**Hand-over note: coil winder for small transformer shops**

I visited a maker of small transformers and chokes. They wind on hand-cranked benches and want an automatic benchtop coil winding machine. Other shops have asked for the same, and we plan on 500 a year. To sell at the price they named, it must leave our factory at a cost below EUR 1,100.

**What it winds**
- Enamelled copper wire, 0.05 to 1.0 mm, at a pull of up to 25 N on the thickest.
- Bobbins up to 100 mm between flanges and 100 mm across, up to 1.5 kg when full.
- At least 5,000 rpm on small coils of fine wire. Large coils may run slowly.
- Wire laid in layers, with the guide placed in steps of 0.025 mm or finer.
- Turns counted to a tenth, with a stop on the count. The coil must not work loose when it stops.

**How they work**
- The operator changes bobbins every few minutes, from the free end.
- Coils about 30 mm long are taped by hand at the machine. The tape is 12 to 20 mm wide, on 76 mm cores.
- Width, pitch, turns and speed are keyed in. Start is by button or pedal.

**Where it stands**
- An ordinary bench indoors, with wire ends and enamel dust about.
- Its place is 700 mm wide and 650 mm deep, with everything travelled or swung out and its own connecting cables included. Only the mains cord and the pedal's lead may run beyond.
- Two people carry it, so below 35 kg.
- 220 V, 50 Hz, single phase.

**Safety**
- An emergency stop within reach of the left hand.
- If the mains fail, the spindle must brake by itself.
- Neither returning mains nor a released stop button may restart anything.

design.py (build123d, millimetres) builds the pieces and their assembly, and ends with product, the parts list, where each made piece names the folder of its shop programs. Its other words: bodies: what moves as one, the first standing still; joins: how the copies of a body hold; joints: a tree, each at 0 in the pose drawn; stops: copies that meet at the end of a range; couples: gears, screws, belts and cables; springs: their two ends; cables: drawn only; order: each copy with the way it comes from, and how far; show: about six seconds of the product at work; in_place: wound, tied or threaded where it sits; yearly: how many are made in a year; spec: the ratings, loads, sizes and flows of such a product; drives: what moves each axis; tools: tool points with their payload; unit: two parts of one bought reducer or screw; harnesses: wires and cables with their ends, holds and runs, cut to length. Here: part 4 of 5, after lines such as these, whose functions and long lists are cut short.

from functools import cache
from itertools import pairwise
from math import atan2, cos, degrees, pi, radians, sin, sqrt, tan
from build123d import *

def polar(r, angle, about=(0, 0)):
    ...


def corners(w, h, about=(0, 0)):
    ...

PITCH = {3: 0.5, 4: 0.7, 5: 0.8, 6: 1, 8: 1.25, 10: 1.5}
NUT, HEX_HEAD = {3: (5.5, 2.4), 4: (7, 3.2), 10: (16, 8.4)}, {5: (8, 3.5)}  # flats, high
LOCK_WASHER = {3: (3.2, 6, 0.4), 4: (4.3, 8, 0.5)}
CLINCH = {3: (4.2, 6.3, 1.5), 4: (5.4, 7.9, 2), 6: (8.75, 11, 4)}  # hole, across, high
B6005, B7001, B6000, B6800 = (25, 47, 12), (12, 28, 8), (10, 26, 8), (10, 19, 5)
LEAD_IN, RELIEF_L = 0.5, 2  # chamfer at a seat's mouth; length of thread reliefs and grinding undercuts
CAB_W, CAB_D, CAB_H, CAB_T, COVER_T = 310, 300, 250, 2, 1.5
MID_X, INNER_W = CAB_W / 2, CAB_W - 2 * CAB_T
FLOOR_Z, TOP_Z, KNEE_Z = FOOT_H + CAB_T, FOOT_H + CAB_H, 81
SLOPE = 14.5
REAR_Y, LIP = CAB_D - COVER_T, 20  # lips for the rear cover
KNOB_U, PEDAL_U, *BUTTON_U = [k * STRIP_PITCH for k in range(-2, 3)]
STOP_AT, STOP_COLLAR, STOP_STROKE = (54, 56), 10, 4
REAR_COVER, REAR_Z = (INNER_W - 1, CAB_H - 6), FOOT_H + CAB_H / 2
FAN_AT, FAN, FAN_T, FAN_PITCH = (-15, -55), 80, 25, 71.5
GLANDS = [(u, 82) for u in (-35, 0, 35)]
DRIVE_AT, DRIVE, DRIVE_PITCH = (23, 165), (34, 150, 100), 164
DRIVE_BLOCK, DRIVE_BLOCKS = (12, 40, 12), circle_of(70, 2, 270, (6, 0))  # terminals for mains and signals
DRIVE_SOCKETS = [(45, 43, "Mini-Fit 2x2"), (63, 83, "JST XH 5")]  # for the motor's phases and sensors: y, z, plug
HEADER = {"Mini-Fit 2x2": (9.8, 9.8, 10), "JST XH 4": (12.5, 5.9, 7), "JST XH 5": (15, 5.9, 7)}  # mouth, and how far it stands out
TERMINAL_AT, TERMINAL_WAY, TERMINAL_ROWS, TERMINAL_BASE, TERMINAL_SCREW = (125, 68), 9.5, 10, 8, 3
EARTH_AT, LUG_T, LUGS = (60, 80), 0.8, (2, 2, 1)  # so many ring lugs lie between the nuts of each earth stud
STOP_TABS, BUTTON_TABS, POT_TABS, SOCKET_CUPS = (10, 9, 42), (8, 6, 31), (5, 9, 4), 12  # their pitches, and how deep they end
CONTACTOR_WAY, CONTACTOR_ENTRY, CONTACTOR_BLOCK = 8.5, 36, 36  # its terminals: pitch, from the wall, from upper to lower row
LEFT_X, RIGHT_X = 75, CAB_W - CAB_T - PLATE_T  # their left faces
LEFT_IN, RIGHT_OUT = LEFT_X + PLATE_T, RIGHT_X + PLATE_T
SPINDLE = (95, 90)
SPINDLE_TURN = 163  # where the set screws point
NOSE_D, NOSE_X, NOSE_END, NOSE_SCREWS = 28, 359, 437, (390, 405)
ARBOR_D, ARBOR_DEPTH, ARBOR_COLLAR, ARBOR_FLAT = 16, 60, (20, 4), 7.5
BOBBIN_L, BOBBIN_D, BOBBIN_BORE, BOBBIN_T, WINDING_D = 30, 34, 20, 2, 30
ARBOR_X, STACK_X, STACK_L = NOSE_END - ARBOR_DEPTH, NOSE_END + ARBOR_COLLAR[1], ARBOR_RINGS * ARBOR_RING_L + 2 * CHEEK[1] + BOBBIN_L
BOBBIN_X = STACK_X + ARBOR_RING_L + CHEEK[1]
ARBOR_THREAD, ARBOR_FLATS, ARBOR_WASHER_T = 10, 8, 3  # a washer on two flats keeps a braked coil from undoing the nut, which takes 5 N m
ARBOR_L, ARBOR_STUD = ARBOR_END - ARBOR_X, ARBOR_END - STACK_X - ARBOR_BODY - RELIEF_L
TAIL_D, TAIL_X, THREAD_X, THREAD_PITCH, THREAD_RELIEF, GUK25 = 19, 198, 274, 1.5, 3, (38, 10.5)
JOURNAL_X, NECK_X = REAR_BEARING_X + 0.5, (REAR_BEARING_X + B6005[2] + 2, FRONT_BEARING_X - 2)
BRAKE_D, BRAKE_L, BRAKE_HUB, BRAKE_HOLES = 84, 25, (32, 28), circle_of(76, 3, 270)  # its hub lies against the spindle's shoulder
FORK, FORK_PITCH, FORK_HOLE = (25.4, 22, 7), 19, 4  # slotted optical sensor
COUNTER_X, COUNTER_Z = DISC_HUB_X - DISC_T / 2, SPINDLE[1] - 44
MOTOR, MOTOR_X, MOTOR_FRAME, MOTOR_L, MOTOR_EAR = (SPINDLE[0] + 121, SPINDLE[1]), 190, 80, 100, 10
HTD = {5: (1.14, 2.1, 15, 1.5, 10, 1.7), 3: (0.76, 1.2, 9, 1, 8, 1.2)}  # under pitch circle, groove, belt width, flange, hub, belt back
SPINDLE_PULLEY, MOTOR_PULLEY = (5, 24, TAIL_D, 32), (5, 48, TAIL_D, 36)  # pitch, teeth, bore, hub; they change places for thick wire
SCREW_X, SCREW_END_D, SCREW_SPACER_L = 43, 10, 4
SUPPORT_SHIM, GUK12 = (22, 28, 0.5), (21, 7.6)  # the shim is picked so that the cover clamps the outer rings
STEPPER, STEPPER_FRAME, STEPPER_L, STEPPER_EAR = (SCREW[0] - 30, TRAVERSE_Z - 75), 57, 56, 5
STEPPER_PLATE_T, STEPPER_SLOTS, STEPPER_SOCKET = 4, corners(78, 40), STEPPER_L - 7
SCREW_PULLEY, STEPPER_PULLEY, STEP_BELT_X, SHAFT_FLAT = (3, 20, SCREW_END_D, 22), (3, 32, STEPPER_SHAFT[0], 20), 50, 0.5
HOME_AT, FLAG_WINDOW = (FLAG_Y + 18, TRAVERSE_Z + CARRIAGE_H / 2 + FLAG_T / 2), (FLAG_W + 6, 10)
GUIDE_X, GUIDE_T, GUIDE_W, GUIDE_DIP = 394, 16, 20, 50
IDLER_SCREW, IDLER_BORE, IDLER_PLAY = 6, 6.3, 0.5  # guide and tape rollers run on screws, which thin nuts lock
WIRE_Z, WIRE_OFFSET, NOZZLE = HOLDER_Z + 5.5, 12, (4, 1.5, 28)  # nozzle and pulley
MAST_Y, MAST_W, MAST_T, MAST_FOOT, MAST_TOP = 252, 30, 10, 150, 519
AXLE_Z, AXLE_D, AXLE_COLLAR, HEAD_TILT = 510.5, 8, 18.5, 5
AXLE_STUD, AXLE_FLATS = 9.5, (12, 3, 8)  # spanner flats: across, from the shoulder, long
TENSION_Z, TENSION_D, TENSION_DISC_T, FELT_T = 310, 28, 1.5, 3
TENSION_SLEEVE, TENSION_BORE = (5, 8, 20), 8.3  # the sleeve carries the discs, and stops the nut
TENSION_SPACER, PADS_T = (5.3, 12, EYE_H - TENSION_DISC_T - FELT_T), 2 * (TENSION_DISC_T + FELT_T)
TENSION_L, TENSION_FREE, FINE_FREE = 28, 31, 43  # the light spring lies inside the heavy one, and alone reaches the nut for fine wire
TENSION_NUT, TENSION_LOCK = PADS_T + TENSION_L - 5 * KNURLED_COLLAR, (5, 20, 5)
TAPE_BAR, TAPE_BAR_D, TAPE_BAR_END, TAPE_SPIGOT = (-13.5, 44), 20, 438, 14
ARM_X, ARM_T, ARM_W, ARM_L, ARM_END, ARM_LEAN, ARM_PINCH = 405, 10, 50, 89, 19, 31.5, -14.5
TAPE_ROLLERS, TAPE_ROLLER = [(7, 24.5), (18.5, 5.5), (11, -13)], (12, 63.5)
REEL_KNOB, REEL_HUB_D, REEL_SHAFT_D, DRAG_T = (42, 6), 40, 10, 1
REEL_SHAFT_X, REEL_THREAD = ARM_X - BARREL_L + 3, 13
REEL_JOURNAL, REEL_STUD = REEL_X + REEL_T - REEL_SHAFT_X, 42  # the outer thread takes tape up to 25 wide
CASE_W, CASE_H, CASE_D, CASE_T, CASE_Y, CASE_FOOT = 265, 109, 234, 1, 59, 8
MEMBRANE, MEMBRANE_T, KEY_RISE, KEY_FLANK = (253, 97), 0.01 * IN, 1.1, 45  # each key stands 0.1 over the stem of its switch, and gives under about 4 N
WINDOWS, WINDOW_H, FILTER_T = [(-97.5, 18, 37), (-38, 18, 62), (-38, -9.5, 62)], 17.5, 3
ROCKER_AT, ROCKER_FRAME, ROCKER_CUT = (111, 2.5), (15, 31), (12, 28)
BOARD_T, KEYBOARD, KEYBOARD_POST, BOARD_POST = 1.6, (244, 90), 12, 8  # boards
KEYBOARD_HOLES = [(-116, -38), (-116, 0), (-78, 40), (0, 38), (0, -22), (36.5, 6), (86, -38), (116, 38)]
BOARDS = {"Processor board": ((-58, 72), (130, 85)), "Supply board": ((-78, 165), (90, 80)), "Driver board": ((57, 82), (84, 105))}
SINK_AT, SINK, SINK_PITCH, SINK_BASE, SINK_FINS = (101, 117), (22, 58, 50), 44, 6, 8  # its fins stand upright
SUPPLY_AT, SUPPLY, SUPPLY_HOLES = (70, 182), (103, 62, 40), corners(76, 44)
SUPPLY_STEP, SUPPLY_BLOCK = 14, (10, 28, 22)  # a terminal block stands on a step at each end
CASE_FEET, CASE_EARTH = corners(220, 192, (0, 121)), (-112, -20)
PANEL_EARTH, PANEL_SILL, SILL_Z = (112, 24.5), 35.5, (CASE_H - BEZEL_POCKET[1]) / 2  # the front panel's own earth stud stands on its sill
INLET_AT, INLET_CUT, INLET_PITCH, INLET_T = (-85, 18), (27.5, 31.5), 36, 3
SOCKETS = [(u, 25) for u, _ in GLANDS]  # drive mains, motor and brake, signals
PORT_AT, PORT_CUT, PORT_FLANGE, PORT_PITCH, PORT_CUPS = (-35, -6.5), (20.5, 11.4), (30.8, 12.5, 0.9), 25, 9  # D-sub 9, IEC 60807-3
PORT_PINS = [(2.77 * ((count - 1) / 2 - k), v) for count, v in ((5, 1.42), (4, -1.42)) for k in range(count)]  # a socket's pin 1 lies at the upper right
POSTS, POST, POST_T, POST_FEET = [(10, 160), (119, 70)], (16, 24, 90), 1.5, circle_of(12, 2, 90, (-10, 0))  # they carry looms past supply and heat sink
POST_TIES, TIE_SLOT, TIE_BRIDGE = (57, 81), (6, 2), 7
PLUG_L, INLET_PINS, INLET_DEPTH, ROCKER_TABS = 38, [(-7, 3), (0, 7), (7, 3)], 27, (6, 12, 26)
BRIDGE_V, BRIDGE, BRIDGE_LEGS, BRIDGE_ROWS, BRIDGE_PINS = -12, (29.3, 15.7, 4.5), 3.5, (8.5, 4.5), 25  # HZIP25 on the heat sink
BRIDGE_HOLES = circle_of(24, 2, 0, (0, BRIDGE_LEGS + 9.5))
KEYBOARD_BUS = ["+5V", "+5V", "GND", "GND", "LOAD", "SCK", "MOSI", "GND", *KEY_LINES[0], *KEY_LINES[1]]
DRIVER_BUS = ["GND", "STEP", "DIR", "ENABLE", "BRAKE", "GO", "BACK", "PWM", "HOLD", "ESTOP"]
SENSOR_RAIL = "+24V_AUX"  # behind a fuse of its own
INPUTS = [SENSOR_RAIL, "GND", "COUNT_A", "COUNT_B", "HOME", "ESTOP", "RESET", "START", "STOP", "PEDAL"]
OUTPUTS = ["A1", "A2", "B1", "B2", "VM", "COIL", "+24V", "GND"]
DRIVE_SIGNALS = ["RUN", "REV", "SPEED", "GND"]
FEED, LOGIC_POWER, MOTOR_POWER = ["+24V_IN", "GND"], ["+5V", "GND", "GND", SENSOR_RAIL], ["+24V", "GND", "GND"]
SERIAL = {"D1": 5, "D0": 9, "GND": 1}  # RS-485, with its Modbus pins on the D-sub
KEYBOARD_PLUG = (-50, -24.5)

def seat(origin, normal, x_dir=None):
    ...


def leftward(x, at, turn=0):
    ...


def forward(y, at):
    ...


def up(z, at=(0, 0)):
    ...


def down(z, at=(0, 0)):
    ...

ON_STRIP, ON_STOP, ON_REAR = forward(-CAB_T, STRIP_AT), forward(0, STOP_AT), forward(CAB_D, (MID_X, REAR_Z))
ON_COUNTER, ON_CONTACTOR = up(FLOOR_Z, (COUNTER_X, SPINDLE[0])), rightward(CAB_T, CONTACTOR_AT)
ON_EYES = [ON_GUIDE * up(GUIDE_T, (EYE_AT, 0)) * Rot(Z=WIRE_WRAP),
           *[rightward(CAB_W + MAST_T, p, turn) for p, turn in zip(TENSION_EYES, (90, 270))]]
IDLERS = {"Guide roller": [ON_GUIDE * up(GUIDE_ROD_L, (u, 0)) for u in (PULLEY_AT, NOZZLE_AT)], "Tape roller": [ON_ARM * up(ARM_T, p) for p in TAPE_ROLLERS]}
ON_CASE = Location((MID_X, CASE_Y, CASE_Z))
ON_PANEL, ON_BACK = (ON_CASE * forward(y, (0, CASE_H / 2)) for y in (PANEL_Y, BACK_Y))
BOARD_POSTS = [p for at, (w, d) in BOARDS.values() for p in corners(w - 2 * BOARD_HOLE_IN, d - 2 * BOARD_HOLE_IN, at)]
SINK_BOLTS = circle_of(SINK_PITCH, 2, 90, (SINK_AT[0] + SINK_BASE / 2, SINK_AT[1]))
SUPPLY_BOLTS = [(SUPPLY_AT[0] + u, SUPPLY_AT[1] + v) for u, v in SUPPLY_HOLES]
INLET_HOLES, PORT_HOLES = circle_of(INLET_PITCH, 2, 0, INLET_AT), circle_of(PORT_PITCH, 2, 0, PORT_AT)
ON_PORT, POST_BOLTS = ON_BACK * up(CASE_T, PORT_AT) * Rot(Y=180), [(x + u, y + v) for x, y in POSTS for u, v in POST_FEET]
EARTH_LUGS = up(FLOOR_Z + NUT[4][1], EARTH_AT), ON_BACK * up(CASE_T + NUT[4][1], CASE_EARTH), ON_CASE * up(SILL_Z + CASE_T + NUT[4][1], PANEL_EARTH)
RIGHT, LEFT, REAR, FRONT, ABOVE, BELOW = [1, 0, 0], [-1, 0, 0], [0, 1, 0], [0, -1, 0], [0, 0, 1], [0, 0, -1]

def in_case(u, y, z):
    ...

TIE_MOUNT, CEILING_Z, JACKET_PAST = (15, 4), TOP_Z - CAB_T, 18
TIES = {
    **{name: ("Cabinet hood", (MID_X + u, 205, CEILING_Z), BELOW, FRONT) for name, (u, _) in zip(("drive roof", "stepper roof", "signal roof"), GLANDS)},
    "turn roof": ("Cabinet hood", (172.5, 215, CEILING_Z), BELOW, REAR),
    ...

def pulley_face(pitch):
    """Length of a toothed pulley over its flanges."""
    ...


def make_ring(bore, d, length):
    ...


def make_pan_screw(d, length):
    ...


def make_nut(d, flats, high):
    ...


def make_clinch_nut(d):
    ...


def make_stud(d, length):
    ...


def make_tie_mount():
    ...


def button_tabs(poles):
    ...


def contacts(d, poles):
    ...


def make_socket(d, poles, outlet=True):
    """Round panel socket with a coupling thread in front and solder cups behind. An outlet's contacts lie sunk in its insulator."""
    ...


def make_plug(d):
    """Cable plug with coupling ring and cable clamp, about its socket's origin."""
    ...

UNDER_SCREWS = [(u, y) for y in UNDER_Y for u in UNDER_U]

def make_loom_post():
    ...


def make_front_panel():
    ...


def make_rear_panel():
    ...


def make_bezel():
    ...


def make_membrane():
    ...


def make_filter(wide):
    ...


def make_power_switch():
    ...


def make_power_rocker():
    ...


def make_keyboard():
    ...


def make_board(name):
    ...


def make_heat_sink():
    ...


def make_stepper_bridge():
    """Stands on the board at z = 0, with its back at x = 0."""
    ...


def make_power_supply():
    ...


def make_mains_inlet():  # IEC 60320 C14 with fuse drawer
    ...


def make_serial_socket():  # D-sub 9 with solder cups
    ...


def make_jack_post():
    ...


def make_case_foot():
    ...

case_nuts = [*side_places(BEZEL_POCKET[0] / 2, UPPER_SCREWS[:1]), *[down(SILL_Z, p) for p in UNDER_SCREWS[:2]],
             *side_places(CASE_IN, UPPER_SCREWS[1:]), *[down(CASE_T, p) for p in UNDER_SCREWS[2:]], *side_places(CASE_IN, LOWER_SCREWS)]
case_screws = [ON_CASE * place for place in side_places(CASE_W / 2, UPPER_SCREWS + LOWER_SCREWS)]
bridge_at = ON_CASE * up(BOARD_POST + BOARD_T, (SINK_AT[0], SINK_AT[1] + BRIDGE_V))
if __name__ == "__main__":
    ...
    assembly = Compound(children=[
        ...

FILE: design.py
        ON_PANEL * make_front_panel(),  # Front panel-1
        ON_BACK * Rot(Y=180) * make_rear_panel(),  # Rear panel-1
        ON_CASE * forward(0, (0, CASE_H / 2)) * make_bezel(),  # Bezel-1
        *[ON_CASE * place * down(-CASE_T) * make_clinch_nut(3) for place in case_nuts],  # Case nut
        *[place * make_ring(*LOCK_WASHER[3]) for place in case_screws],  # Case earth washer
        *[place * up(LOCK_WASHER[3][2]) * make_pan_screw(3, 8) for place in case_screws],  # Case screw
        *[ON_CASE * down(0, p) * make_ring(*LOCK_WASHER[3]) for p in UNDER_SCREWS + SUPPLY_BOLTS],  # Tray earth washer
        *[ON_CASE * down(-LOCK_WASHER[3][2], p) * make_pan_screw(3, 8) for p in UNDER_SCREWS],  # Tray screw
        *[ON_CASE * up(0, p) * make_case_foot() for p in CASE_FEET],  # Controller foot
        ON_PANEL * make_membrane(),  # Key membrane-1
        ON_PANEL * up(-FILTER_T, WINDOWS[0][:2]) * make_filter(WINDOWS[0][2]),  # Short filter-1
        *[ON_PANEL * up(-FILTER_T, (u, v)) * make_filter(wide) for u, v, wide in WINDOWS[1:]],  # Long filter
        ON_PANEL * up(MEMBRANE_T, ROCKER_AT) * make_power_switch(),  # Power switch-1
        ON_PANEL * up(MEMBRANE_T, ROCKER_AT) * make_power_rocker(),  # Power rocker-1
        *[ON_PANEL * down(0, p) * make_ring(3, CLINCH[3][0], KEYBOARD_POST) for p in KEYBOARD_HOLES],  # Keyboard standoff
        ON_PANEL * up(-KEYBOARD_POST - BOARD_T) * make_keyboard(),  # Keyboard board-1
        *[ON_PANEL * down(-KEYBOARD_POST - BOARD_T, p) * make_pan_screw(3, 6) for p in KEYBOARD_HOLES],  # Keyboard screw
        *[ON_CASE * up(0, p) * make_ring(3, CLINCH[3][0], BOARD_POST) for p in BOARD_POSTS],  # Board standoff
        ON_CASE * up(BOARD_POST, BOARDS["Processor board"][0]) * make_board("Processor board"),  # Processor board-1
        ON_CASE * up(BOARD_POST, BOARDS["Supply board"][0]) * make_board("Supply board"),  # Supply board-1
        ON_CASE * up(BOARD_POST, BOARDS["Driver board"][0]) * make_board("Driver board"),  # Driver board-1
        *[ON_CASE * up(BOARD_POST + BOARD_T, p) * make_pan_screw(3, 6) for p in BOARD_POSTS],  # Board screw
        ON_CASE * up(CASE_T, SINK_AT) * make_heat_sink(),  # Heat sink-1
        *[ON_CASE * down(0, p) * make_pan_screw(3, 8) for p in SINK_BOLTS],  # Heat sink screw
        bridge_at * make_stepper_bridge(),  # Stepper bridge-1
        *[bridge_at * leftward(-BRIDGE[2], p) * make_pan_screw(3, 10) for p in BRIDGE_HOLES],  # Bridge screw
        ON_CASE * up(CASE_T, SUPPLY_AT) * make_power_supply(),  # Power supply-1
        *[ON_CASE * down(-LOCK_WASHER[3][2], p) * make_pan_screw(3, 6) for p in SUPPLY_BOLTS],  # Power supply screw
        *[ON_CASE * up(CASE_T, p) * make_loom_post() for p in POSTS],  # Loom post
        *[ON_CASE * up(CASE_T + POST_T, p) * make_clinch_nut(3) for p in POST_BOLTS],  # Loom post nut
        *[ON_CASE * down(0, p) * make_pan_screw(3, 6) for p in POST_BOLTS],  # Loom post screw
        ON_PORT * make_serial_socket(),  # Serial socket-1
        *[ON_BACK * down(0, p) * make_jack_post() for p in PORT_HOLES],  # Jack post
        *[ON_BACK * up(CASE_T + PORT_FLANGE[2], p) * Rot(Z=90) * make_nut(3, *NUT[3]) for p in PORT_HOLES],  # Jack post nut
        ON_BACK * up(0, INLET_AT) * Rot(Y=180) * make_mains_inlet(),  # Mains inlet-1
        *[ON_BACK * down(-INLET_T, p) * make_pan_screw(3, 8) for p in INLET_HOLES],  # Inlet screw
        *[ON_BACK * up(CASE_T, p) * make_nut(3, *NUT[3]) for p in INLET_HOLES],  # Inlet nut
        ON_BACK * down(0, SOCKETS[0]) * make_socket(16, 3),  # Drive socket-1
        ON_BACK * down(0, SOCKETS[1]) * make_socket(16, 8),  # Stepper socket-1
        ON_BACK * down(0, SOCKETS[2]) * make_socket(20, 15),  # Signal socket-1
        *[ON_BACK * up(CASE_T, p) * make_nut(16, 18, 4) for p in SOCKETS[:2]],  # Socket nut
        ON_BACK * up(CASE_T, SOCKETS[2]) * make_nut(20, 23, 4),  # Signal socket nut-1
        ON_BACK * up(0, CASE_EARTH) * make_stud(4, 15),  # Earth stud-2
        ON_BACK * up(CASE_T, CASE_EARTH) * make_nut(4, *NUT[4]),  # Earth nut-2
        ON_CASE * up(SILL_Z, PANEL_EARTH) * make_stud(4, 15),  # Earth stud-3
        ON_CASE * up(SILL_Z + CASE_T, PANEL_EARTH) * make_nut(4, *NUT[4]),  # Earth nut-3

        *[place * up(count * LUG_T) * make_ring(*LOCK_WASHER[4]) for place, count in zip(EARTH_LUGS, LUGS)],  # Earth washer
        *[place * up(count * LUG_T + LOCK_WASHER[4][2]) * make_nut(4, *NUT[4]) for place, count in zip(EARTH_LUGS, LUGS)],  # Earth nut
        ON_BACK * down(0, SOCKETS[0]) * make_plug(16),  # Drive plug-1
        ON_BACK * down(0, SOCKETS[1]) * make_plug(16),  # Stepper plug-1
        ON_BACK * down(0, SOCKETS[2]) * make_plug(20),  # Signal plug-1
        *[seat(at, faces, along) * make_tie_mount() for _, at, faces, along in TIES.values()],  # Tie mount
    ])


# ---- Product
def made(material, finish, *names, **more):
    return {name: {"folder": name.lower().replace(" ", "_"), "material": material, "finish": finish, **more} for name in names}


def bought(kind, *names, **more):
    return {name: {"bought": kind, **more} for name in names}


def unit(kind, *parts):
    """A bought unit: each part is its name, material, finish and grams, then its threads."""
    return {name: {"bought": kind, "material": material, "finish": finish, "grams": grams, **({"threads": threads} if threads else {})}
            for name, material, finish, grams, *threads in parts}


def male(d, pitch, z0, z1):
    return {"male": True, "d": d, "pitch": pitch, "from": [0, 0, z0], "to": [0, 0, z1]}


def female(d, pitch, z0, z1, at=(0, 0)):
    return {"male": False, "d": d, "pitch": pitch, "from": [*at, z0], "to": [*at, z1]}


def cross_thread(r0, r1, z, d=4):
    return {"male": False, "d": d, "pitch": PITCH[d], "from": [r1, 0, z], "to": [r0, 0, z]}


def pulley_unit(name, pulley, grams):
    pitch, teeth, bore, hub = pulley
    return unit(f"timing pulley HTD {teeth}-{pitch}M-{HTD[pitch][2]}, bore {bore}",
                (name, ALU, "aluminium", grams, cross_thread(bore / 2, hub / 2, pulley_face(pitch) + HTD[pitch][4] / 2)))


def panel_nut(d, pitch, high, *names):
    return bought(f"panel nut M{d}x{pitch}", *names, material=BRASS, finish="nickel", threads=[female(d, pitch, 0, high)])


def socket_unit(name, d, poles, rating, *coupling):
    return bought(f"round panel socket {d} mm, {poles} poles, {rating}", f"{name} socket", material=BRASS, finish="nickel", inside=BLACK, grams=d, threads=[male(d, 1, 0, -8), *coupling])


def plugged_socket(name, d, poles, rating):
    plug = unit(f"round cable plug {d} mm, {poles} poles, {rating}", (f"{name} plug", "zinc", "nickel", d + 4, female(d, 1, 2.5, 8)))
    return socket_unit(name, d, poles, f"female contacts, {rating}", male(d, 1, 2, 8)) | plug


def button_unit(name, colour, poles=1):
    return unit(f"push button switch 16 mm, 18 x 24, momentary, {poles} NO, 24 V 3 A, {name.lower()}",
                (f"{name} switch", "PC", BLACK, 8, male(16, 1, 0, -12)), (f"{name} button", "PC", f"{colour} plastic", 2))


def one(*names):
    return [f"{name}-1" for name in names]


def run(name, last, first=1, step=1):
    return [f"{name}-{k}" for k in range(first, last + 1, step)]


def rings(name, k=1):
    return [f"{name} outer ring-{k}", f"{name} inner ring-{k}"]


def put(copies, way=None, travel=40):
    step = {"put": [copies if copies[0] == "@" else f"{copies}-1"] if isinstance(copies, str) else copies}
    return {**step, "from": way, "travel": travel} if way else step


def lead_in(copies, *path):
    return {**put(copies), "path": list(path)}


def group(name, *steps):
    return {"group": name, "steps": list(steps)}


def idler_steps(name):
    """Each roller goes on its screw with the lock nut, and is then screwed in."""
    return [step for k in range(1, len(IDLERS[name]) + 1)
            for step in (group(f"{name} {k}", put([f"{name} screw-{k}"]), put([f"{name}-{k}"], LEFT, 90), put([f"{name} nut-{k}"], LEFT)), put(f"@{name} {k}", RIGHT))]


def eye_steps(k):
    """An eyelet is glued into its bracket, which is then screwed on."""
    return [group(f"eye {k}", put([f"Eyelet bracket-{k}"]), put([f"Eyelet-{k + 4}"], list(-Plane(ON_EYES[k - 1]).x_dir))), put(f"@eye {k}", RIGHT), put([f"Eyelet bracket screw-{k}"], RIGHT)]


def joined(copies, to, how):
    return [[copy, f"{to}-1", how] for copy in copies]


def joint(name, kind, on, at, axis=(1, 0, 0), **more):
    return {"name": name, "type": kind, "on": on, "moves": name, "at": list(at), "axis": list(axis), **more}


def mount(name):
    return f"Tie mount-{list(TIES).index(name) + 1}"


def mounts(carrier, way):
    return [mount(name) for name, (on, _, faces, _) in TIES.items() if (on, faces) == (carrier, way)]


def ties(bundle, *names):
    return {name: {"tie": mount(name), "at": Vector(TIES[name][1]) + Vector(TIES[name][2]) * (TIE_MOUNT[1] + bundle / 2), "along": TIES[name][3]} for name in names}


def post_tie(k, slot, bundle):
    """On the side of the post that faces the driver board."""
    u, y = POSTS[k]
    return {"post": {"tie": f"Loom post-{k + 1}", "at": in_case(u + (bundle / 2, -POST_T - bundle / 2)[k], y, CASE_T + POST_TIES[slot]), "along": REAR}}


def breakout(at, along):
    return {"at": at, "along": along}


def end(on, by, at, out, row=None, **more):
    return {"on": on if on[-1].isdigit() else f"{on}-1", "by": by, "at": at, "out": out, **({"row": row} if row else {}), **more}


def on_board(name, ref, **more):
    return {"board": f"{name} board-1", "ref": ref, **more}


def cups(k, name, d, poles):
    place = ON_BACK * down(0, SOCKETS[k]) * up(-SOCKET_CUPS)
    return end(f"{name} socket", "solder", place.position, FRONT, pins={str(n): (place * up(0, p)).position for n, p in enumerate(contacts(d, poles), 1)})


def terminals(first, last, out):
    """Ways of the terminal strip: the front row takes the cables' cores, the rear row the leads of brake and counter."""
    at = (TERMINAL_AT[0] + ((first + last) / 2 - 3.5) * TERMINAL_WAY, TERMINAL_AT[1] + out[1] * TERMINAL_ROWS / 2, FLOOR_Z + TERMINAL_BASE + TERMINAL_SCREW)
    return end("Terminal strip", "fork M3", at, out, pins={str(k): (TERMINAL_AT[0] + (k - 3.5) * TERMINAL_WAY, *at[1:]) for k in range(first, last + 1)})


def drive_block(k):
    return end("Spindle drive", "ferrule", Vector(*DRIVE_AT, FLOOR_Z) + Vector(*DRIVE_BLOCKS[k], DRIVE[2] + DRIVE_BLOCK[2]), ABOVE, REAR, pitch=7.6)


def supply_block(side):
    """The right block takes the mains, the left one gives 24 V."""
    return end("Power supply", "ferrule", in_case(SUPPLY_AT[0] + side * (SUPPLY[0] - SUPPLY_STEP) / 2, SUPPLY_AT[1], CASE_T + SUPPLY_BLOCK[2]), ABOVE, REAR, pitch=7.6)


def contactor_ways(out, **ways):
    """Terminals on its upper or lower side; their ways are counted rearward from the middle one."""
    pins = {pin: (ON_CONTACTOR * up(CONTACTOR_ENTRY, (k * CONTACTOR_WAY, out[2] * CONTACTOR_BLOCK / 2))).position for pin, k in ways.items()}
    return end("Contactor", "ferrule", sum(pins.values(), Vector()) / len(pins), out, pins=pins)

def strip_tabs(on, u, depth, spots):
    pins = {str(n): (ON_STRIP * up(-depth, (u + du, dv))).position for n, (du, dv) in enumerate(spots, 1)}
    return end(on, "solder", sum(pins.values(), Vector()) / len(pins), REAR, pins=pins)


def motor_lead(name, k, rise, length, size, nets, colours, amps):
    y, z, plug = DRIVE_SOCKETS[k]
    return {"name": name, "after": "Drive screw-2",
            "ends": {"motor": end("Motor", "lead", (MOTOR_X - MOTOR_L, DRIVE_AT[1] + y, MOTOR[1] + rise), LEFT, REAR),
                     "drive": end("Spindle drive", plug, (DRIVE_AT[0] + DRIVE[0] / 2 + HEADER[plug][2], DRIVE_AT[1] + y, FLOOR_Z + z), RIGHT, REAR)},
            "runs": [["motor", length, "drive"]], "wires": wires(nets, "motor", "drive", size, colours, amps)}


def stop_contact(side):
    return end("Emergency switch", "spade 4.8", (STOP_AT[0] + side * STOP_TABS[0] / 2, STOP_TABS[2], STOP_AT[1]), REAR, ABOVE, pitch=STOP_TABS[1])


def wires(nets, start, finish, size, colours, amps, pins=(1, 1)):
    """Wires side by side, from these two pins on."""
    return [[net, f"{start}.{pins[0] + k}", f"{finish}.{pins[1] + k}", f"{size} {colour}", amps] for k, (net, colour) in enumerate(zip(nets, colours))]


def covered(cover, *via):
    return {"via": via, "cover": cover}


def jumper(name, start, finish, via, cover=None, **more):
    way = ["a", *via, "b"]
    return {"name": name, "after": "Tray screw-4", "ends": {"a": start, "b": finish}, "runs": [covered(cover, *way) if cover else way], **more}


def ribbon(nets):
    return [{"kind": f"ribbon {len(nets)}-way", "from": "a", "to": "b", "amps": 0.2}]


def link_cable(k, name, plug, kind, d, cores, ends, holds, runs, wires):
    """From a socket of the controller through its gland to the cabinet's roof; where the jacket ends, the cores go on as wires."""
    roof = f"{name.lower()} roof"
    return {"name": f"{name} cable", "after": "Gland plate screw-2",
            "ends": {"plug": end(f"{name} socket", plug, (ON_BACK * up(-PLUG_L, SOCKETS[k])).position, REAR, drawn=f"{name} plug-1", after=f"{name} plug-1", fitted_in_place=True), **ends},
            "holds": {"gland": {"by": f"Gland-{k + 1}", "at": (ON_REAR * up(-8, GLANDS[k])).position, "along": FRONT}, **ties(d, roof), **holds},
            "runs": [["plug", 220, (MID_X + GLANDS[k][0], CAB_D + 90, TOP_Z + 22), "gland", 115, roof], *runs],
            "cables": [{"kind": kind, "d": d, "from": "plug", "to": "jacket", "cores": [[net, str(n), str(n), *core] for n, (net, *core) in enumerate(cores, 1)]}], "wires": wires}


def jacket_end(tie, d):
    hold = ties(d, tie)[tie]
    return {"by": "strip", "at": hold["at"] + Vector(hold["along"]).normalized() * JACKET_PAST, "along": hold["along"]}


DC01, S235, ALU, BRASS, STAINLESS, TURNING = "steel DC01", "mild steel S235", "aluminium 6061-T6", "brass C360", "stainless steel 303", "free-cutting steel 11SMnPb30"
GREY, CREAM, BLACK, PINK, ZINC = "#aeaca6 paint", "#e0e0d7 paint", "black plastic", "#e59cc0 plastic", "zinc steel"
SLOPE_OUT, SLOPE_IN = [0, *polar(1, 180 - SLOPE)], [0, *polar(1, -SLOPE)]
GUIDE_UP, GUIDE_ON = [0, *polar(1, 90 + GUIDE_DIP)], [0, *polar(1, 180 + GUIDE_DIP)]
HEAD_BACK, HEAD_OUT, HEAD_DOWN = ([0, *polar(1, HEAD_TILT + a)] for a in (0, 180, 270))
ARM_UP, ARM_DOWN = [0, *polar(1, 90 - ARM_LEAN)], [0, *polar(1, 270 - ARM_LEAN)]
NOSE_SIDE, KEY_SIDE = [0, *polar(1, SPINDLE_TURN)], [0, *polar(1, SPINDLE_TURN + 90)]
HUB_WAY, BRAKE_WAY = ([0, *polar(15, SPINDLE_TURN)], [0, 0, 55], [0, -100, 0]), ([0, -15, 45], [0, -30, 35], [0, -110, 20])
BUTTONS = ("Reset", "Start", "Stop")
THRUST = 200  # newtons of the traverse at full speed
TENSION_X = CAB_W + MAST_T + TENSION_SPACER[2] + PADS_T
ARM_RANGE = {"turn": [0, 116], "slide": [-55, TAPE_BAR_END - ARM_X]}  # from the arbor to the bench; from the spindle housing off the bar's end
TENSION_TURNS = [360 * way / PITCH[5] for way in (TENSION_SLEEVE[2] - TENSION_NUT, TENSION_FREE - 0.5 - TENSION_L)]
COIL_AT = [STACK_X + STACK_L / 2, *SPINDLE]  # the middle of the longest bobbin
LAYER = [x - (GUIDE_X + WIRE_Z) for x in (BOBBIN_X + BOBBIN_T, BOBBIN_X + BOBBIN_L - BOBBIN_T)]  # traverse at the bobbin's flanges
MAINS, SWITCHED, MAINS_WIRE, MAINS_COLOURS, EARTH = ["L", "N"], ["L1", "N1"], "0.75 mm2", ["brown", "blue", "green-yellow"], "0.75 mm2 green-yellow"
OUTPUT_COLOURS, OUTPUT_AMPS = ["white", "brown", "green", "yellow", "pink", "grey", "red", "blue"], [2, 2, 2, 2, 0.75, 0.75, 0.1, 0.1]
SIGNALS = INPUTS + DRIVE_SIGNALS
FAN_PLUG = {"by": "JST SM 2", "at": (55, 266, 160), "row": REAR}  # parts when the rear cover comes off
HOME_PLUG = {"by": "JST SM 3", "at": (92, 266, 243), "row": RIGHT}
STRIP_PLUG = {"by": "JST SM 10", "at": (135, 34, 100), "row": REAR}  # parts, under the front window, when the control strip comes off
STRIP_NETS = ["RESET", "START", "STOP", "PEDAL", "GND", "ESTOP", "LOOP", "SPEED", "WIPER", "GND"]
STRIP_ENDS = ["Reset.1", "Start.1", "Stop.1", "Pedal.1", "Pedal.2", "Reset.3", "Reset.4", "pot.3", "pot.2", "pot.1"]
STRIP_COLOURS = ["grey", "pink", "violet", "orange", "blue", "yellow", "green", "white-yellow", "white", "black"]
FRONT_MOUNTS = [mount(name) for name in TIES if name.startswith("front")]
SIGNAL_COLOURS = ["red", "blue", "white", "brown", "green", "yellow", "grey", "pink", "violet", "orange", "white-green", "brown-green", "white-yellow", "black"]


def core(net, to, amps=0.1):
    """A core of the signal cable, from its jacket's end."""
    k = SIGNALS.index(net)
    return [net, f"jacket.{k + 1}", to, f"AWG26 {SIGNAL_COLOURS[k]}", amps]


def chain(net, colour, amps, *pins):
    return [[net, a, b, f"AWG26 {colour}", amps] for a, b in pairwise(pins)]


HARNESSES = [
    {"name": "Mains loom", "after": "Tray screw-4",
     "ends": {"inlet": end("Mains inlet", "spade 4.8", (ON_BACK * up(INLET_DEPTH, INLET_AT) * up(0, (0, 4))).position, FRONT,
                           pins={pin: (ON_BACK * up(INLET_DEPTH, INLET_AT) * up(0, p)).position for pin, p in zip("231", INLET_PINS)}),  # IEC 60320: from the tabs, with earth up, live lies at the right
              "rocker": end("Power switch", "spade 4.8", (ON_PANEL * up(MEMBRANE_T - ROCKER_TABS[2], ROCKER_AT)).position, REAR,
                            pins={pin: (ON_PANEL * up(MEMBRANE_T - ROCKER_TABS[2], p)).position for pin, p in zip("1234", corners(*ROCKER_TABS[:2], ROCKER_AT))}),
              "supply": supply_block(1), "socket": cups(0, "Drive", 16, 3), "earth": end("Earth stud-2", "ring M4", EARTH_LUGS[1].position, RIGHT, FRONT),
              "bond": end("Earth stud-2", "ring M4", (EARTH_LUGS[1] * up(LUG_T)).position, ABOVE, FRONT), "panel": end("Earth stud-3", "ring M4", EARTH_LUGS[2].position, REAR, ABOVE)},
     "holds": {**ties(7.5, "case left", "case right", "case side"), **post_tie(1, 1, 7), "rear": breakout(in_case(-62, 178, 85), RIGHT), "side": breakout(in_case(119, 150, 77), FRONT)},
     "runs": [["inlet", 35, "rear"], ["earth", 110, in_case(-85, 205, 45), in_case(-85, 178, 62), "rear"], ["bond", 120, in_case(-112, 215, 72), in_case(-100, 175, 85), "rear"], ["rear", 55, "socket"],
              covered("sleeve", "rear", 75, in_case(-45, 205, 98), "case left", 104, "case right", 60, "case side", 50, "side", 84, "post"), ["side", 68, "supply"],
              ["post", 50, "rocker"], ["post", 115, in_case(124, 48, 70), in_case(118, 52, 25), "panel"]],
     "wires": [*wires(MAINS, "inlet", "rocker", MAINS_WIRE, MAINS_COLOURS, 2.7), *wires(SWITCHED, "rocker", "socket", MAINS_WIRE, MAINS_COLOURS, 2.4, (3, 1)),
               *wires(SWITCHED, "rocker", "supply", "0.5 mm2", MAINS_COLOURS, 0.7, (3, 1)),
               *[["PE", a, b, EARTH] for a, b in (("inlet.3", "earth.1"), ("earth.1", "socket.3"), ("bond.1", "supply.3"), ("bond.1", "panel.1"))]]},
    jumper("Feed lead", supply_block(-1), on_board("Supply", "J1"), [100], wires=wires(FEED, "a", "b", "AWG18", ["orange", "black"], 3)),
    jumper("Logic power lead", on_board("Supply", "J2"), on_board("Processor", "J1"), [50], wires=wires(LOGIC_POWER, "a", "b", "AWG22", ["red", "black", "black", "orange"], 0.7)),
    jumper("Driver power lead", on_board("Supply", "J3"), on_board("Driver", "J1"), [120], wires=wires(MOTOR_POWER, "a", "b", "AWG20", ["orange", "black", "black"], 2.6)),
    jumper("Keyboard ribbon", on_board("Keyboard", "J1", exit=ABOVE), on_board("Processor", "J2", exit=REAR), [90, in_case(KEYBOARD_PLUG[0], 42, 58)], cables=ribbon(KEYBOARD_BUS)),
    jumper("Driver ribbon", on_board("Processor", "J3", exit=RIGHT), on_board("Driver", "J2", exit=LEFT), [30], cables=ribbon(DRIVER_BUS)),
    jumper("Stepper loom", on_board("Driver", "J3"), cups(1, "Stepper", 16, 8), [100, in_case(45, 130, 56), "post", 72], "spiral", holds=post_tie(0, 0, 7),
           wires=wires(OUTPUTS[:4], "a", "b", "AWG22", OUTPUT_COLOURS, 2) + wires(OUTPUTS[4:], "a", "b", "AWG22", OUTPUT_COLOURS[4:], 0.75, (5, 5))),
    {"name": "Signal loom", "after": "Tray screw-4",
     "ends": {"inputs": on_board("Processor", "J4"), "speed": on_board("Driver", "J4"), "socket": cups(2, "Signal", 20, 15)},
     "holds": {"fork": breakout(in_case(10, 125, 80), REAR), **post_tie(0, 1, 6)},
     "runs": [["inputs", 88, "fork"], ["speed", 72, "fork"], covered("spiral", "fork", 36, "post", 70, "socket")],
     "wires": wires(INPUTS, "inputs", "socket", "AWG26", SIGNAL_COLOURS, 0.3) + wires(DRIVE_SIGNALS, "speed", "socket", "AWG26", SIGNAL_COLOURS[10:], 0.1, (1, 11))},
    jumper("Serial lead", on_board("Processor", "J6"),
           end("Serial socket", "solder", (ON_PORT * up(-PORT_CUPS)).position, FRONT, pins={str(n): (ON_PORT * up(-PORT_CUPS, PORT_PINS[n - 1])).position for n in SERIAL.values()}),
           [138, in_case(-38, 132, 46)], "twisted",
           wires=[[net, f"a.{k}", f"b.{pin}", f"AWG26 {colour}", 0.06] for k, ((net, pin), colour) in enumerate(zip(SERIAL.items(), ("yellow", "brown", "grey")), 1)]),

    motor_lead("Motor lead", 0, 15, 54, "0.75 mm2 600 V", ["U", "V", "W", "PE"], ["red", "white", "black", "green-yellow"], 2.4),
    motor_lead("Hall lead", 1, -15, 65, "AWG26", ["HALL_5V", "HALL_0V", "HALL_U", "HALL_V", "HALL_W"], ["red", "black", "yellow", "green", "blue"], 0.02),
    {"name": "Brake and counter leads", "after": "Terminal strip screw-2",
     "ends": {"brake": end("Brake magnet", "lead", (THREAD_X - BRAKE_L + 6, SPINDLE[0], SPINDLE[1] - BRAKE_D / 2), BELOW, RIGHT), "strip": terminals(1, 6, REAR),
              **{name: end(f"Counter sensor-{k}", "lead", (COUNTER_X, SPINDLE[0] + out[1] * (CAB_T / 2 + FORK[2]), COUNTER_Z), out, RIGHT) for k, name, out in ((1, "A", FRONT), (2, "B", REAR))}},
     "holds": {**ties(4, "brake floor"), **ties(4.5, "counter floor")},
     "runs": [["brake", 75, (245, 118, 34), "brake floor"], ["B", 45, "brake floor"], covered("sleeve", "brake floor", 52, "counter floor"),
              ["A", 105, (215, 76, 40), (185, 100, 35), "counter floor"], ["counter floor", 55, "strip"]],
     "wires": [*wires(OUTPUTS[4:6], "brake", "strip", "AWG22", ["black"] * 2, 0.75),
               *[[net, f"{name}.{pin}", f"strip.{way}", f"AWG26 {colour}", 0.03] for name, last in (("A", 5), ("B", 6))
                 for net, pin, way, colour in ((SENSOR_RAIL, 1, 3, "brown"), ("GND", 2, 4, "blue"), (f"COUNT_{name}", 3, last, "black"))]]},
    {"name": "Fan lead", "after": "@rear cover",
     "ends": {"fan": end("Fan", "lead", (MID_X + FAN_AT[0] - FAN / 2, REAR_Y - FAN_T / 2, REAR_Z + FAN_AT[1] + 15), LEFT, REAR),
              "plug": {**FAN_PLUG, "out": BELOW, "mates": "Stepper cable.fan"}},
     "runs": [["fan", 80, "plug"]], "wires": wires(OUTPUTS[6:], "fan", "plug", "AWG22", ["red", "black"], 0.1)},
    {"name": "Home lead", "after": "Left plate screw-2",
     "ends": {"sensor": end("Home sensor", "lead", (LEFT_IN + FORK[2] / 2, HOME_AT[0] + FORK_HOLE, HOME_AT[1]), REAR, RIGHT),
              "plug": {**HOME_PLUG, "out": BELOW, "mates": "Signal cable.home"}},
     "runs": [["sensor", 44, "plug"]], "wires": wires([SENSOR_RAIL, "GND", "HOME"], "sensor", "plug", "AWG26", ["brown", "blue", "black"], 0.03)},
    {"name": "Strip loom", "after": "Switch nut-3",
     "ends": {**{name: strip_tabs(f"{name} switch", u, BUTTON_TABS[2], button_tabs(poles)) for name, u, poles in zip(BUTTONS, BUTTON_U, (2, 1, 1))},
              "Pedal": strip_tabs("Pedal socket", PEDAL_U, SOCKET_CUPS, contacts(12, 2)),
              "pot": strip_tabs("Potentiometer", KNOB_U, CAB_T + POT_TABS[2], [(k * POT_TABS[0], -POT_TABS[1] - 1) for k in (-1, 0, 1)]),
              "plug": {**STRIP_PLUG, "out": RIGHT, "mates": "Signal cable.keys"}},
     "holds": {"right": breakout((218, 46, 56), LEFT), "left": breakout((180, 42, 64), ABOVE)},
     "runs": [["Stop", 60, "right"], ["Start", 24, "right"], ["right", 41, "left"], ["Reset", 28, "left"], ["Pedal", 42, "left"], ["pot", 75, (145, 26, 50), "left"], covered("sleeve", "left", 60, "plug")],
     "wires": [*[[net, f"plug.{k}", to, f"AWG26 {colour}", 0.2] for k, (net, to, colour) in enumerate(zip(STRIP_NETS, STRIP_ENDS, STRIP_COLOURS), 1)],
               *chain("GND", "blue", 0.1, "Pedal.2", "Reset.2", "Start.2", "Stop.2")]},

    link_cable(0, "Drive", "M17 3", "3x0.75 cable", 6.5, zip([*SWITCHED, "PE"], MAINS_COLOURS, (2.4, 2.4, 0)),
               {"jacket": jacket_end("mains roof", 6.5), "line": contactor_ways(ABOVE, L1=2, L2=1), "load": contactor_ways(BELOW, T1=2, T2=1), "stop": stop_contact(-1), "drive": drive_block(0),
                "earth": end("Earth stud-1", "ring M4", EARTH_LUGS[0].position, LEFT, ABOVE)},
               {**ties(6.5, "mains roof", "mains lower"), **ties(2.5, "mains upper"), "top": breakout((28, 102, 248), BELOW), "middle": breakout((10, 104, 175), BELOW), "low": breakout((12, 80, 130), BELOW)},
               [["drive roof", 105, "mains roof", JACKET_PAST, "jacket"], ["jacket", 32, "top", 51, "mains upper", 31, "middle", 54, "low", 35, "mains lower"],
                ["top", 62, "line"], ["middle", 52, "drive"], ["low", 42, "load"],
                covered("sleeve", "mains lower", 90, (35, 75, 68), "stop"), ["mains lower", 130, (12, 58, 62), (14, 52, 40), (30, 72, 36), "earth"]],
               [*[[net, a, b, f"{MAINS_WIRE} brown", 2.4] for net, a, b in (("L1", "jacket.1", "line.L1"), ("L2", "load.T1", "stop.1"), ("L3", "stop.2", "drive.1"))],
                *[[net, a, b, f"{MAINS_WIRE} blue", 2.4] for net, a, b in (("N1", "jacket.2", "line.L2"), ("N2", "load.T2", "drive.2"))],
                ["PE", "jacket.3", "earth.1", EARTH], ["PE", "earth.1", "drive.3", EARTH]]),
    link_cable(1, "Stepper", "M17 8", "8x0.34 cable", 6.8, zip(OUTPUTS, OUTPUT_COLOURS, OUTPUT_AMPS),
               {"jacket": jacket_end("stepper roof", 6.8), "strip": terminals(1, 2, FRONT),
                "stepper": end("Stepper", "JST XH 4", (LEFT_X + STEPPER_SOCKET, STEPPER[0] - STEPPER_FRAME / 2 - HEADER["JST XH 4"][2], STEPPER[1]), FRONT, ABOVE, fitted_in_place=True),
                "fan": {**FAN_PLUG, "out": ABOVE, "mates": "Fan lead.plug", "fitted_in_place": True}},
               {**ties(5, "plate upper", "plate middle"), **ties(3, "plate lower", "fan roof", "plate rear"), "fork": breakout((MID_X, 165, 264), FRONT)},
               [["stepper roof", JACKET_PAST, "jacket"], ["jacket", 23, "fork"], covered("spiral", "fork", 130, (115, 108, 258), "plate upper", 56, "plate middle"), ["plate middle", 80, (105, 82, 125), "stepper"],
                covered("twisted", "plate middle", 82, "plate lower", 95, (85, 60, 56), (95, 42, 48), "strip"),
                covered("twisted", "fork", 130, (140, 148, 258), (100, 150, 250), "fan roof", 110, (64, 225, 250), "plate rear", 50, "fan")],
               [*wires(OUTPUTS[:4], "jacket", "stepper", "AWG22", OUTPUT_COLOURS, 2), *wires(OUTPUTS[4:6], "jacket", "strip", "AWG22", OUTPUT_COLOURS[4:], 0.75, (5, 1)),
                *wires(OUTPUTS[6:], "jacket", "fan", "AWG22", OUTPUT_COLOURS[6:], 0.1, (7, 1))]),
    link_cable(2, "Signal", "M23 15", "14x0.14 screened cable", 6.6, zip(SIGNALS, SIGNAL_COLOURS, [0.3] * 2 + [0.1] * 12),
               {"jacket": jacket_end("signal roof", 6.6), "strip": terminals(3, 6, FRONT), "emergency": stop_contact(1), "drive": drive_block(1),
                "upper": contactor_ways(ABOVE, NO13=-1, A1=-2), "lower": contactor_ways(BELOW, NO14=-1, A2=-2),
                "home": {**HOME_PLUG, "out": ABOVE, "mates": "Home lead.plug", "fitted_in_place": True}, "keys": {**STRIP_PLUG, "out": LEFT, "mates": "Strip loom.plug", "fitted_in_place": True}},
               {**ties(6, "right roof", "right upper", "right lower", "front 0", "front 1", "front 2", "hood"), **ties(5, "turn roof", "rear roof", "home roof", "speed wall"),
                "fork": breakout((MID_X + GLANDS[2][0], 165, 264), FRONT), "left": breakout((150, 28, 34), LEFT), "rise": breakout((88, 20, 96), ABOVE), "coil": breakout((66, 50, 135), ABOVE)},
               [["signal roof", JACKET_PAST, "jacket"], ["jacket", 23, "fork"],
                covered("spiral", "fork", 100, "right roof", 105, "right upper", 115, "right lower", 95, "front 0", 82, "front 1"), ["front 1", 39, "left", 34, "front 2", 60, "hood", 33, "rise"],
                ["left", 35, "strip"], covered("sleeve", "front 2", 100, (82, 42, 42), (72, 68, 54), "emergency"),
                ["rise", 42, "keys"], covered("sleeve", "rise", 60, "coil"), ["coil", 42, "lower"], covered("sleeve", "coil", 110, (66, 55, 200), "upper"),
                covered("spiral", "fork", 85, (181, 152, 264), "turn roof", 68, "rear roof", 68, "home roof", 115, "speed wall"), ["speed wall", 65, "drive"],
                ["rear roof", 48, "home"]],
               [core(SENSOR_RAIL, "upper.A1", 0.3), *chain(SENSOR_RAIL, "red", 0.1, "upper.A1", "strip.3", "home.1"),
                core("GND", "emergency.2", 0.3), *chain("GND", "blue", 0.1, "emergency.2", "strip.4", "keys.5", "home.2"),
                core("ESTOP", "lower.A2"), *chain("ESTOP", "yellow", 0.2, "lower.A2", "keys.6", "lower.NO14"), *chain("LOOP", "green", 0.2, "emergency.1", "upper.NO13", "keys.7"),
                core("HOME", "home.3"), core("COUNT_A", "strip.5"), core("COUNT_B", "strip.6"), *[core(net, f"keys.{k}") for k, net in enumerate(STRIP_NETS[:4], 1)],
                core("RUN", "drive.1"), core("REV", "drive.2"), core("SPEED", "keys.8"),
                *chain("WIPER", "white", 0.1, "keys.9", "drive.3"), *chain("GND", "black", 0.1, "jacket.14", "drive.4", "keys.10")]),
]

product = {
    "name": "Benchtop CNC coil winder",
    "yearly": 500,
    "pieces": {
        **made(DC01, GREY, "Cabinet floor", "Cabinet hood", "Left wall", "Right wall", "Front cover", "Rear cover", "Gland plate"),
        **made("aluminium 5052-H32", "aluminium", "Control strip"),
        **made(DC01, CREAM, "Controller cover", "Controller tray", "Rear panel"),
        **made(DC01, "zinc steel", "Front panel", "Counter bracket", "Home flag", "Support cover", "Loom post", "Eyelet bracket"),
        **made(DC01, "blackened steel", "Counter disc"),
        **made("spring steel", "blackened steel", "Eyelet strip", "Head tie", "Arbor washer"),
        **made(S235, "blackened steel", "Right plate", "Left plate"),
        **made(S235, "zinc steel", "Motor plate", "Stepper plate"),
        **made("hardened shaft steel", "chrome", "Guide rod", "Traverse bar"),
        **made("rubber PU", "#c98a2b plastic", "Buffer"),
        **made(ALU, "aluminium", "Carriage", "Support housing", "Spindle housing", "Bearing cap", "Brake plate", "Counter hub", "Motor post", "Loose cheek",
               "Guide arm", "Nozzle holder", "Head cheek", "Tape block"),
        **made(TURNING, "blackened steel", "Support spacer", "Bearing spacer", "Pulley spacer", "Arbor ring"),
        **made("alloy steel 42CrMo4", "chrome", "Spindle", threads=[male(B6005[0], THREAD_PITCH, THREAD_X - TAIL_X, JOURNAL_X - THREAD_RELIEF - TAIL_X),
                                                                  *[cross_thread(ARBOR_D / 2, NOSE_D / 2, x - TAIL_X, 6) for x in NOSE_SCREWS]]),
        **made("alloy steel 42CrMo4", "blackened steel", "Arbor", threads=[male(ARBOR_THREAD, PITCH[ARBOR_THREAD], ARBOR_L - ARBOR_STUD, ARBOR_L)]),
        **made(STAINLESS, "stainless steel", "Pulley rod", "Nozzle rod"),
        **made("acetal (POM)", "white plastic", "Guide pulley", "Drag washer"),
        **made(ALU, "aluminium", "Mast", threads=[female(d, PITCH[d], 0, MAST_T, (0, z - MAST_FOOT)) for d, z in ((8, AXLE_Z), (5, TENSION_Z))]),
        **made("alloy steel 42CrMo4", "chrome", "Roller axle", threads=[male(8, PITCH[8], -RELIEF_L, -AXLE_STUD)]),
        **made("stainless steel 304", "stainless steel", "Tension disc"),
        **made("felt", "felt", "Tension felt"),
        **made("spring steel", "steel", "Tension spring", "Fine spring", "Drag spring"),
        **made(TURNING, "chrome", "Tape bar", "Reel hub"),
        **made(S235, "chrome", "Tape arm", threads=[female(IDLER_SCREW, PITCH[IDLER_SCREW], 0, ARM_T, p) for p in TAPE_ROLLERS]),
        **made("acetal (POM)", "#b4b5ae plastic", "Tape roller"),
        **made(BRASS, "chrome", "Reel barrel"),
        **made(STAINLESS, "stainless steel", "Reel shaft",
               threads=[male(d, PITCH[d], z, z + length) for d, z, length in ((6, -RELIEF_L - REEL_THREAD, REEL_THREAD), (REEL_SHAFT_D, REEL_JOURNAL + RELIEF_L, REEL_STUD))]),
        **made(TURNING, "chrome", "Reel knob", threads=[female(6, PITCH[6], 0, REEL_KNOB[1])]),
        **made("acetal (POM)", "#cfc9b2 plastic", "Inner disc", "Outer disc", "Guide roller"),
        **made("ABS V0", "#dcd8c4 plastic", "Bezel"),
        **made("PC", "#858c82 plastic", "Key membrane", flexible=True),
        **made("acrylic", "#9c0f0c plastic", "Short filter", "Long filter"),
        **made("FR4", "green plastic", "Keyboard board", *BOARDS),
        **made("aluminium 6063-T6", "aluminium", "Heat sink"),

        **unit("brushless DC motor 400 W 3000 rpm 1.27 Nm, 80 frame", ("Motor", ALU, "black paint", 2470), ("Motor shaft", "steel C45", "steel", 130)),
        **unit("stepper motor NEMA 23, 1.2 Nm, 24 V 2 A", ("Stepper", ALU, "black paint", 700), ("Stepper shaft", "steel C45", "steel", 16)),
        **unit("spring-applied disc brake 4 Nm, lifted by 24 V 18 W, 6000 rpm, bore 19", ("Brake magnet", S235, "zinc steel", 620), ("Brake rotor", S235, "blackened steel", 140)),
        **unit("ball screw 1605 with flanged nut and machined ends",
               ("Ball screw", "bearing steel 100Cr6", "steel", 360, male(12, 1, STEP_BELT_X + pulley_face(3) - SCREW_X, LEFT_X - 2 - SCREW_X)), ("Ball nut", "bearing steel 100Cr6", "steel", 190)),
        **unit("linear ball bush LM12UU", ("Carriage bush", "bearing steel 100Cr6", "steel", 40)),
        **unit("flanged linear ball bush LMF20UU", ("Bar bush", "bearing steel 100Cr6", "steel", 180)),
        **pulley_unit("Spindle pulley", SPINDLE_PULLEY, 60), **pulley_unit("Motor pulley", MOTOR_PULLEY, 240),
        **pulley_unit("Screw pulley", SCREW_PULLEY, 13), **pulley_unit("Stepper pulley", STEPPER_PULLEY, 28),
        **unit("timing belt HTD 425-5M-15", ("Spindle belt", "rubber CR", "black rubber", 25)),
        **unit("timing belt HTD 240-3M-9", ("Traverse belt", "rubber CR", "black rubber", 6)),
        **unit("self-locking slotted nut GUK M25x1.5", ("Spindle nut", "steel C45", ZINC, 40, female(B6005[0], THREAD_PITCH, 0, GUK25[1]))),
        **unit("self-locking slotted nut GUK M12x1", ("Support nut", "steel C45", ZINC, 10, female(B7001[0], 1, 0, GUK12[1]))),
        **unit("shim ring DIN 988 22 x 28 x 0.5", ("Support shim", DC01, "steel", 1)),
        **bought("circlip DIN 472 47 x 1.75", "Circlip", material="spring steel", finish="blackened steel", flexible=True),
        **unit("bearing preload wave spring 47, free height 3.8, 130 N at 3", ("Wave spring", "spring steel", "steel", 2)),
        **bought("parallel key DIN 6885 A 6x6x16", "Spindle key", "Motor key", material="steel C45", finish="steel", grams=4),
        **bought("slotted optical sensor, 5 mm slot, 5 to 24 V", "Home sensor", "Counter sensor", material="PBT-GF30", finish=BLACK, grams=4),
        **unit("brushless motor drive 220 V 400 W", ("Spindle drive", ALU, "dark grey paint", 600)),
        **unit("barrier terminal strip, 6 ways, 300 V 15 A", ("Terminal strip", "PA6 V0", BLACK, 35)),
        **unit("mini contactor, 3 poles 400 V 9 A and 1 NO, coil 24 V DC 3 W with suppressor", ("Contactor", "PA6 V0", "grey plastic", 220)),
        **unit("weld stud ISO 13918 PT M4 x 12", ("Contactor stud", S235, "copper", 1.2, male(4, PITCH[4], 1, 12))),
        **unit("fan 80 x 25, 24 V 2 W", ("Fan", "PBT-GF30", BLACK, 55), ("Fan rotor", "PBT-GF30", BLACK, 25)),
        **unit("woven polyamide mesh V0, 0.5 mm openings, cut to 240 x 156", ("Rear mesh", "PA6 V0", BLACK, 4)),
        **unit("woven polyamide mesh V0, 0.5 mm openings, cut to 124 x 65", ("Controller mesh", "PA6 V0", BLACK, 0.8)),
        **unit("emergency stop switch 22 mm, mushroom 40, twist release, 2 NC, 250 V 10 A",
               ("Emergency switch", "PA6 V0", "aluminium", 30, male(22, 1.5, 0, -14)), ("Emergency button", "PC", "#c81a17 plastic", 12)),
        **button_unit("Reset", "#cdb23c", poles=2), **button_unit("Start", "#12935a"), **button_unit("Stop", "#a3202a"),
        **unit("potentiometer 10k, 16 mm, knurled shaft 6", ("Potentiometer", "zinc", "zinc steel", 7, male(7, 0.75, 0, 6)), ("Potentiometer shaft", ALU, "aluminium", 2)),
        **unit("skirted knob 19 for a knurled shaft 6", ("Speed knob", "ABS", BLACK, 3)),
        **unit("rocker switch 15 x 31, two poles, snap-in, 250 V 10 A", ("Power switch", "PA6 V0", BLACK, 7), ("Power rocker", "PC", "#b5161c plastic", 2)),
        **unit("mains inlet IEC C14 with fuse T4 A, 250 V", ("Mains inlet", "PA6 V0", BLACK, 18)),
        **unit("enclosed switching power supply 220 V to 24 V 4.2 A, 100 W, with overload cut-out",
               ("Power supply", ALU, "aluminium", 300, *[female(3, PITCH[3], 0, 6, p) for p in SUPPLY_HOLES])),
        **unit("dual MOSFET bridge chip TB6600HG, 4.5 A, HZIP25", ("Stepper bridge", "copper", BLACK, 8)),
        **socket_unit("Pedal", 12, 2, "5 A"), **plugged_socket("Drive", 16, 3, "250 V 7 A"), **plugged_socket("Stepper", 16, 8, "4 A"), **plugged_socket("Signal", 20, 15, "5 A"),
        **unit("RS-485 port: D-sub 9 panel socket with solder cups", ("Serial socket", DC01, "nickel", 6)),
        **unit("D-sub jack post M3 x 6", ("Jack post", BRASS, "nickel", 1, male(3, PITCH[3], 0, -6))),
        **unit("self-adhesive cable tie mount 15 x 15", ("Tie mount", "PA6", "white plastic", 0.6)),
        **panel_nut(7, 0.75, 2, "Potentiometer nut"), **panel_nut(12, 1, 3, "Pedal socket nut"), **panel_nut(16, 1, 4, "Switch nut", "Socket nut"),
        **panel_nut(16, 1.5, 5, "Gland nut"), **panel_nut(20, 1, 4, "Signal socket nut"), **panel_nut(22, 1.5, 6, "Emergency switch nut"),
        **unit("round threaded spacer M5, 8 x 20", ("Tension sleeve", STAINLESS, "stainless steel", 5, female(5, PITCH[5], 0, TENSION_SLEEVE[2]))),
        **bought("spacer sleeve 5.3 x 12 x 18", "Tension spacer", material=STAINLESS, finish="stainless steel"),
        **unit("thin knurled nut DIN 467 M5", ("Tension lock nut", TURNING, ZINC, 10, female(5, PITCH[5], 0, TENSION_LOCK[2]))),
        **unit("rubber machine foot 34 x 25", ("Foot", "rubber", "black rubber", 22)),
        **unit("ceramic wire roller 23 x 9.4 on two ball bearings MR128, bore 8", ("Roller", "ceramic Al2O3", PINK, 10), ("Roller race", "bearing steel 100Cr6", "steel", 1.5)),
        **unit("ceramic flanged eyelet 6 x 3", ("Eyelet", "ceramic Al2O3", PINK, 0.6)),
        **unit("ceramic wire nozzle 4 x 1.5 x 28", ("Nozzle", "ceramic Al2O3", PINK, 1.3)),
        **bought("coil bobbin 34 x 30", "Bobbin", material="PBT-GF30", finish="white plastic", prop=True),
        **bought("enamelled copper wire, wound", "Winding", material="copper", finish="copper", prop=True),

        **bought("BEARING 6005", "Spindle outer ring", "Spindle inner ring"),
        **bought("angular-contact ball bearing 7001, sealed, paired back to back", "Support outer ring", "Support inner ring", material="bearing steel 100Cr6", finish="steel"),
        **bought("BEARING 6000", "End outer ring", "End inner ring"),
        **bought("BEARING 6800", "Pulley outer ring", "Pulley inner ring"),
        **bought("GLAND M16", "Gland"), **bought("FOOT 20x8", "Controller foot"),
        **bought("CLINCH M6", "Floor nut M6", "Wall nut"), **bought("CLINCH M4", "Floor nut M4", "Lip nut", "Hood nut"), **bought("CLINCH M3", "Case nut", "Loom post nut"),
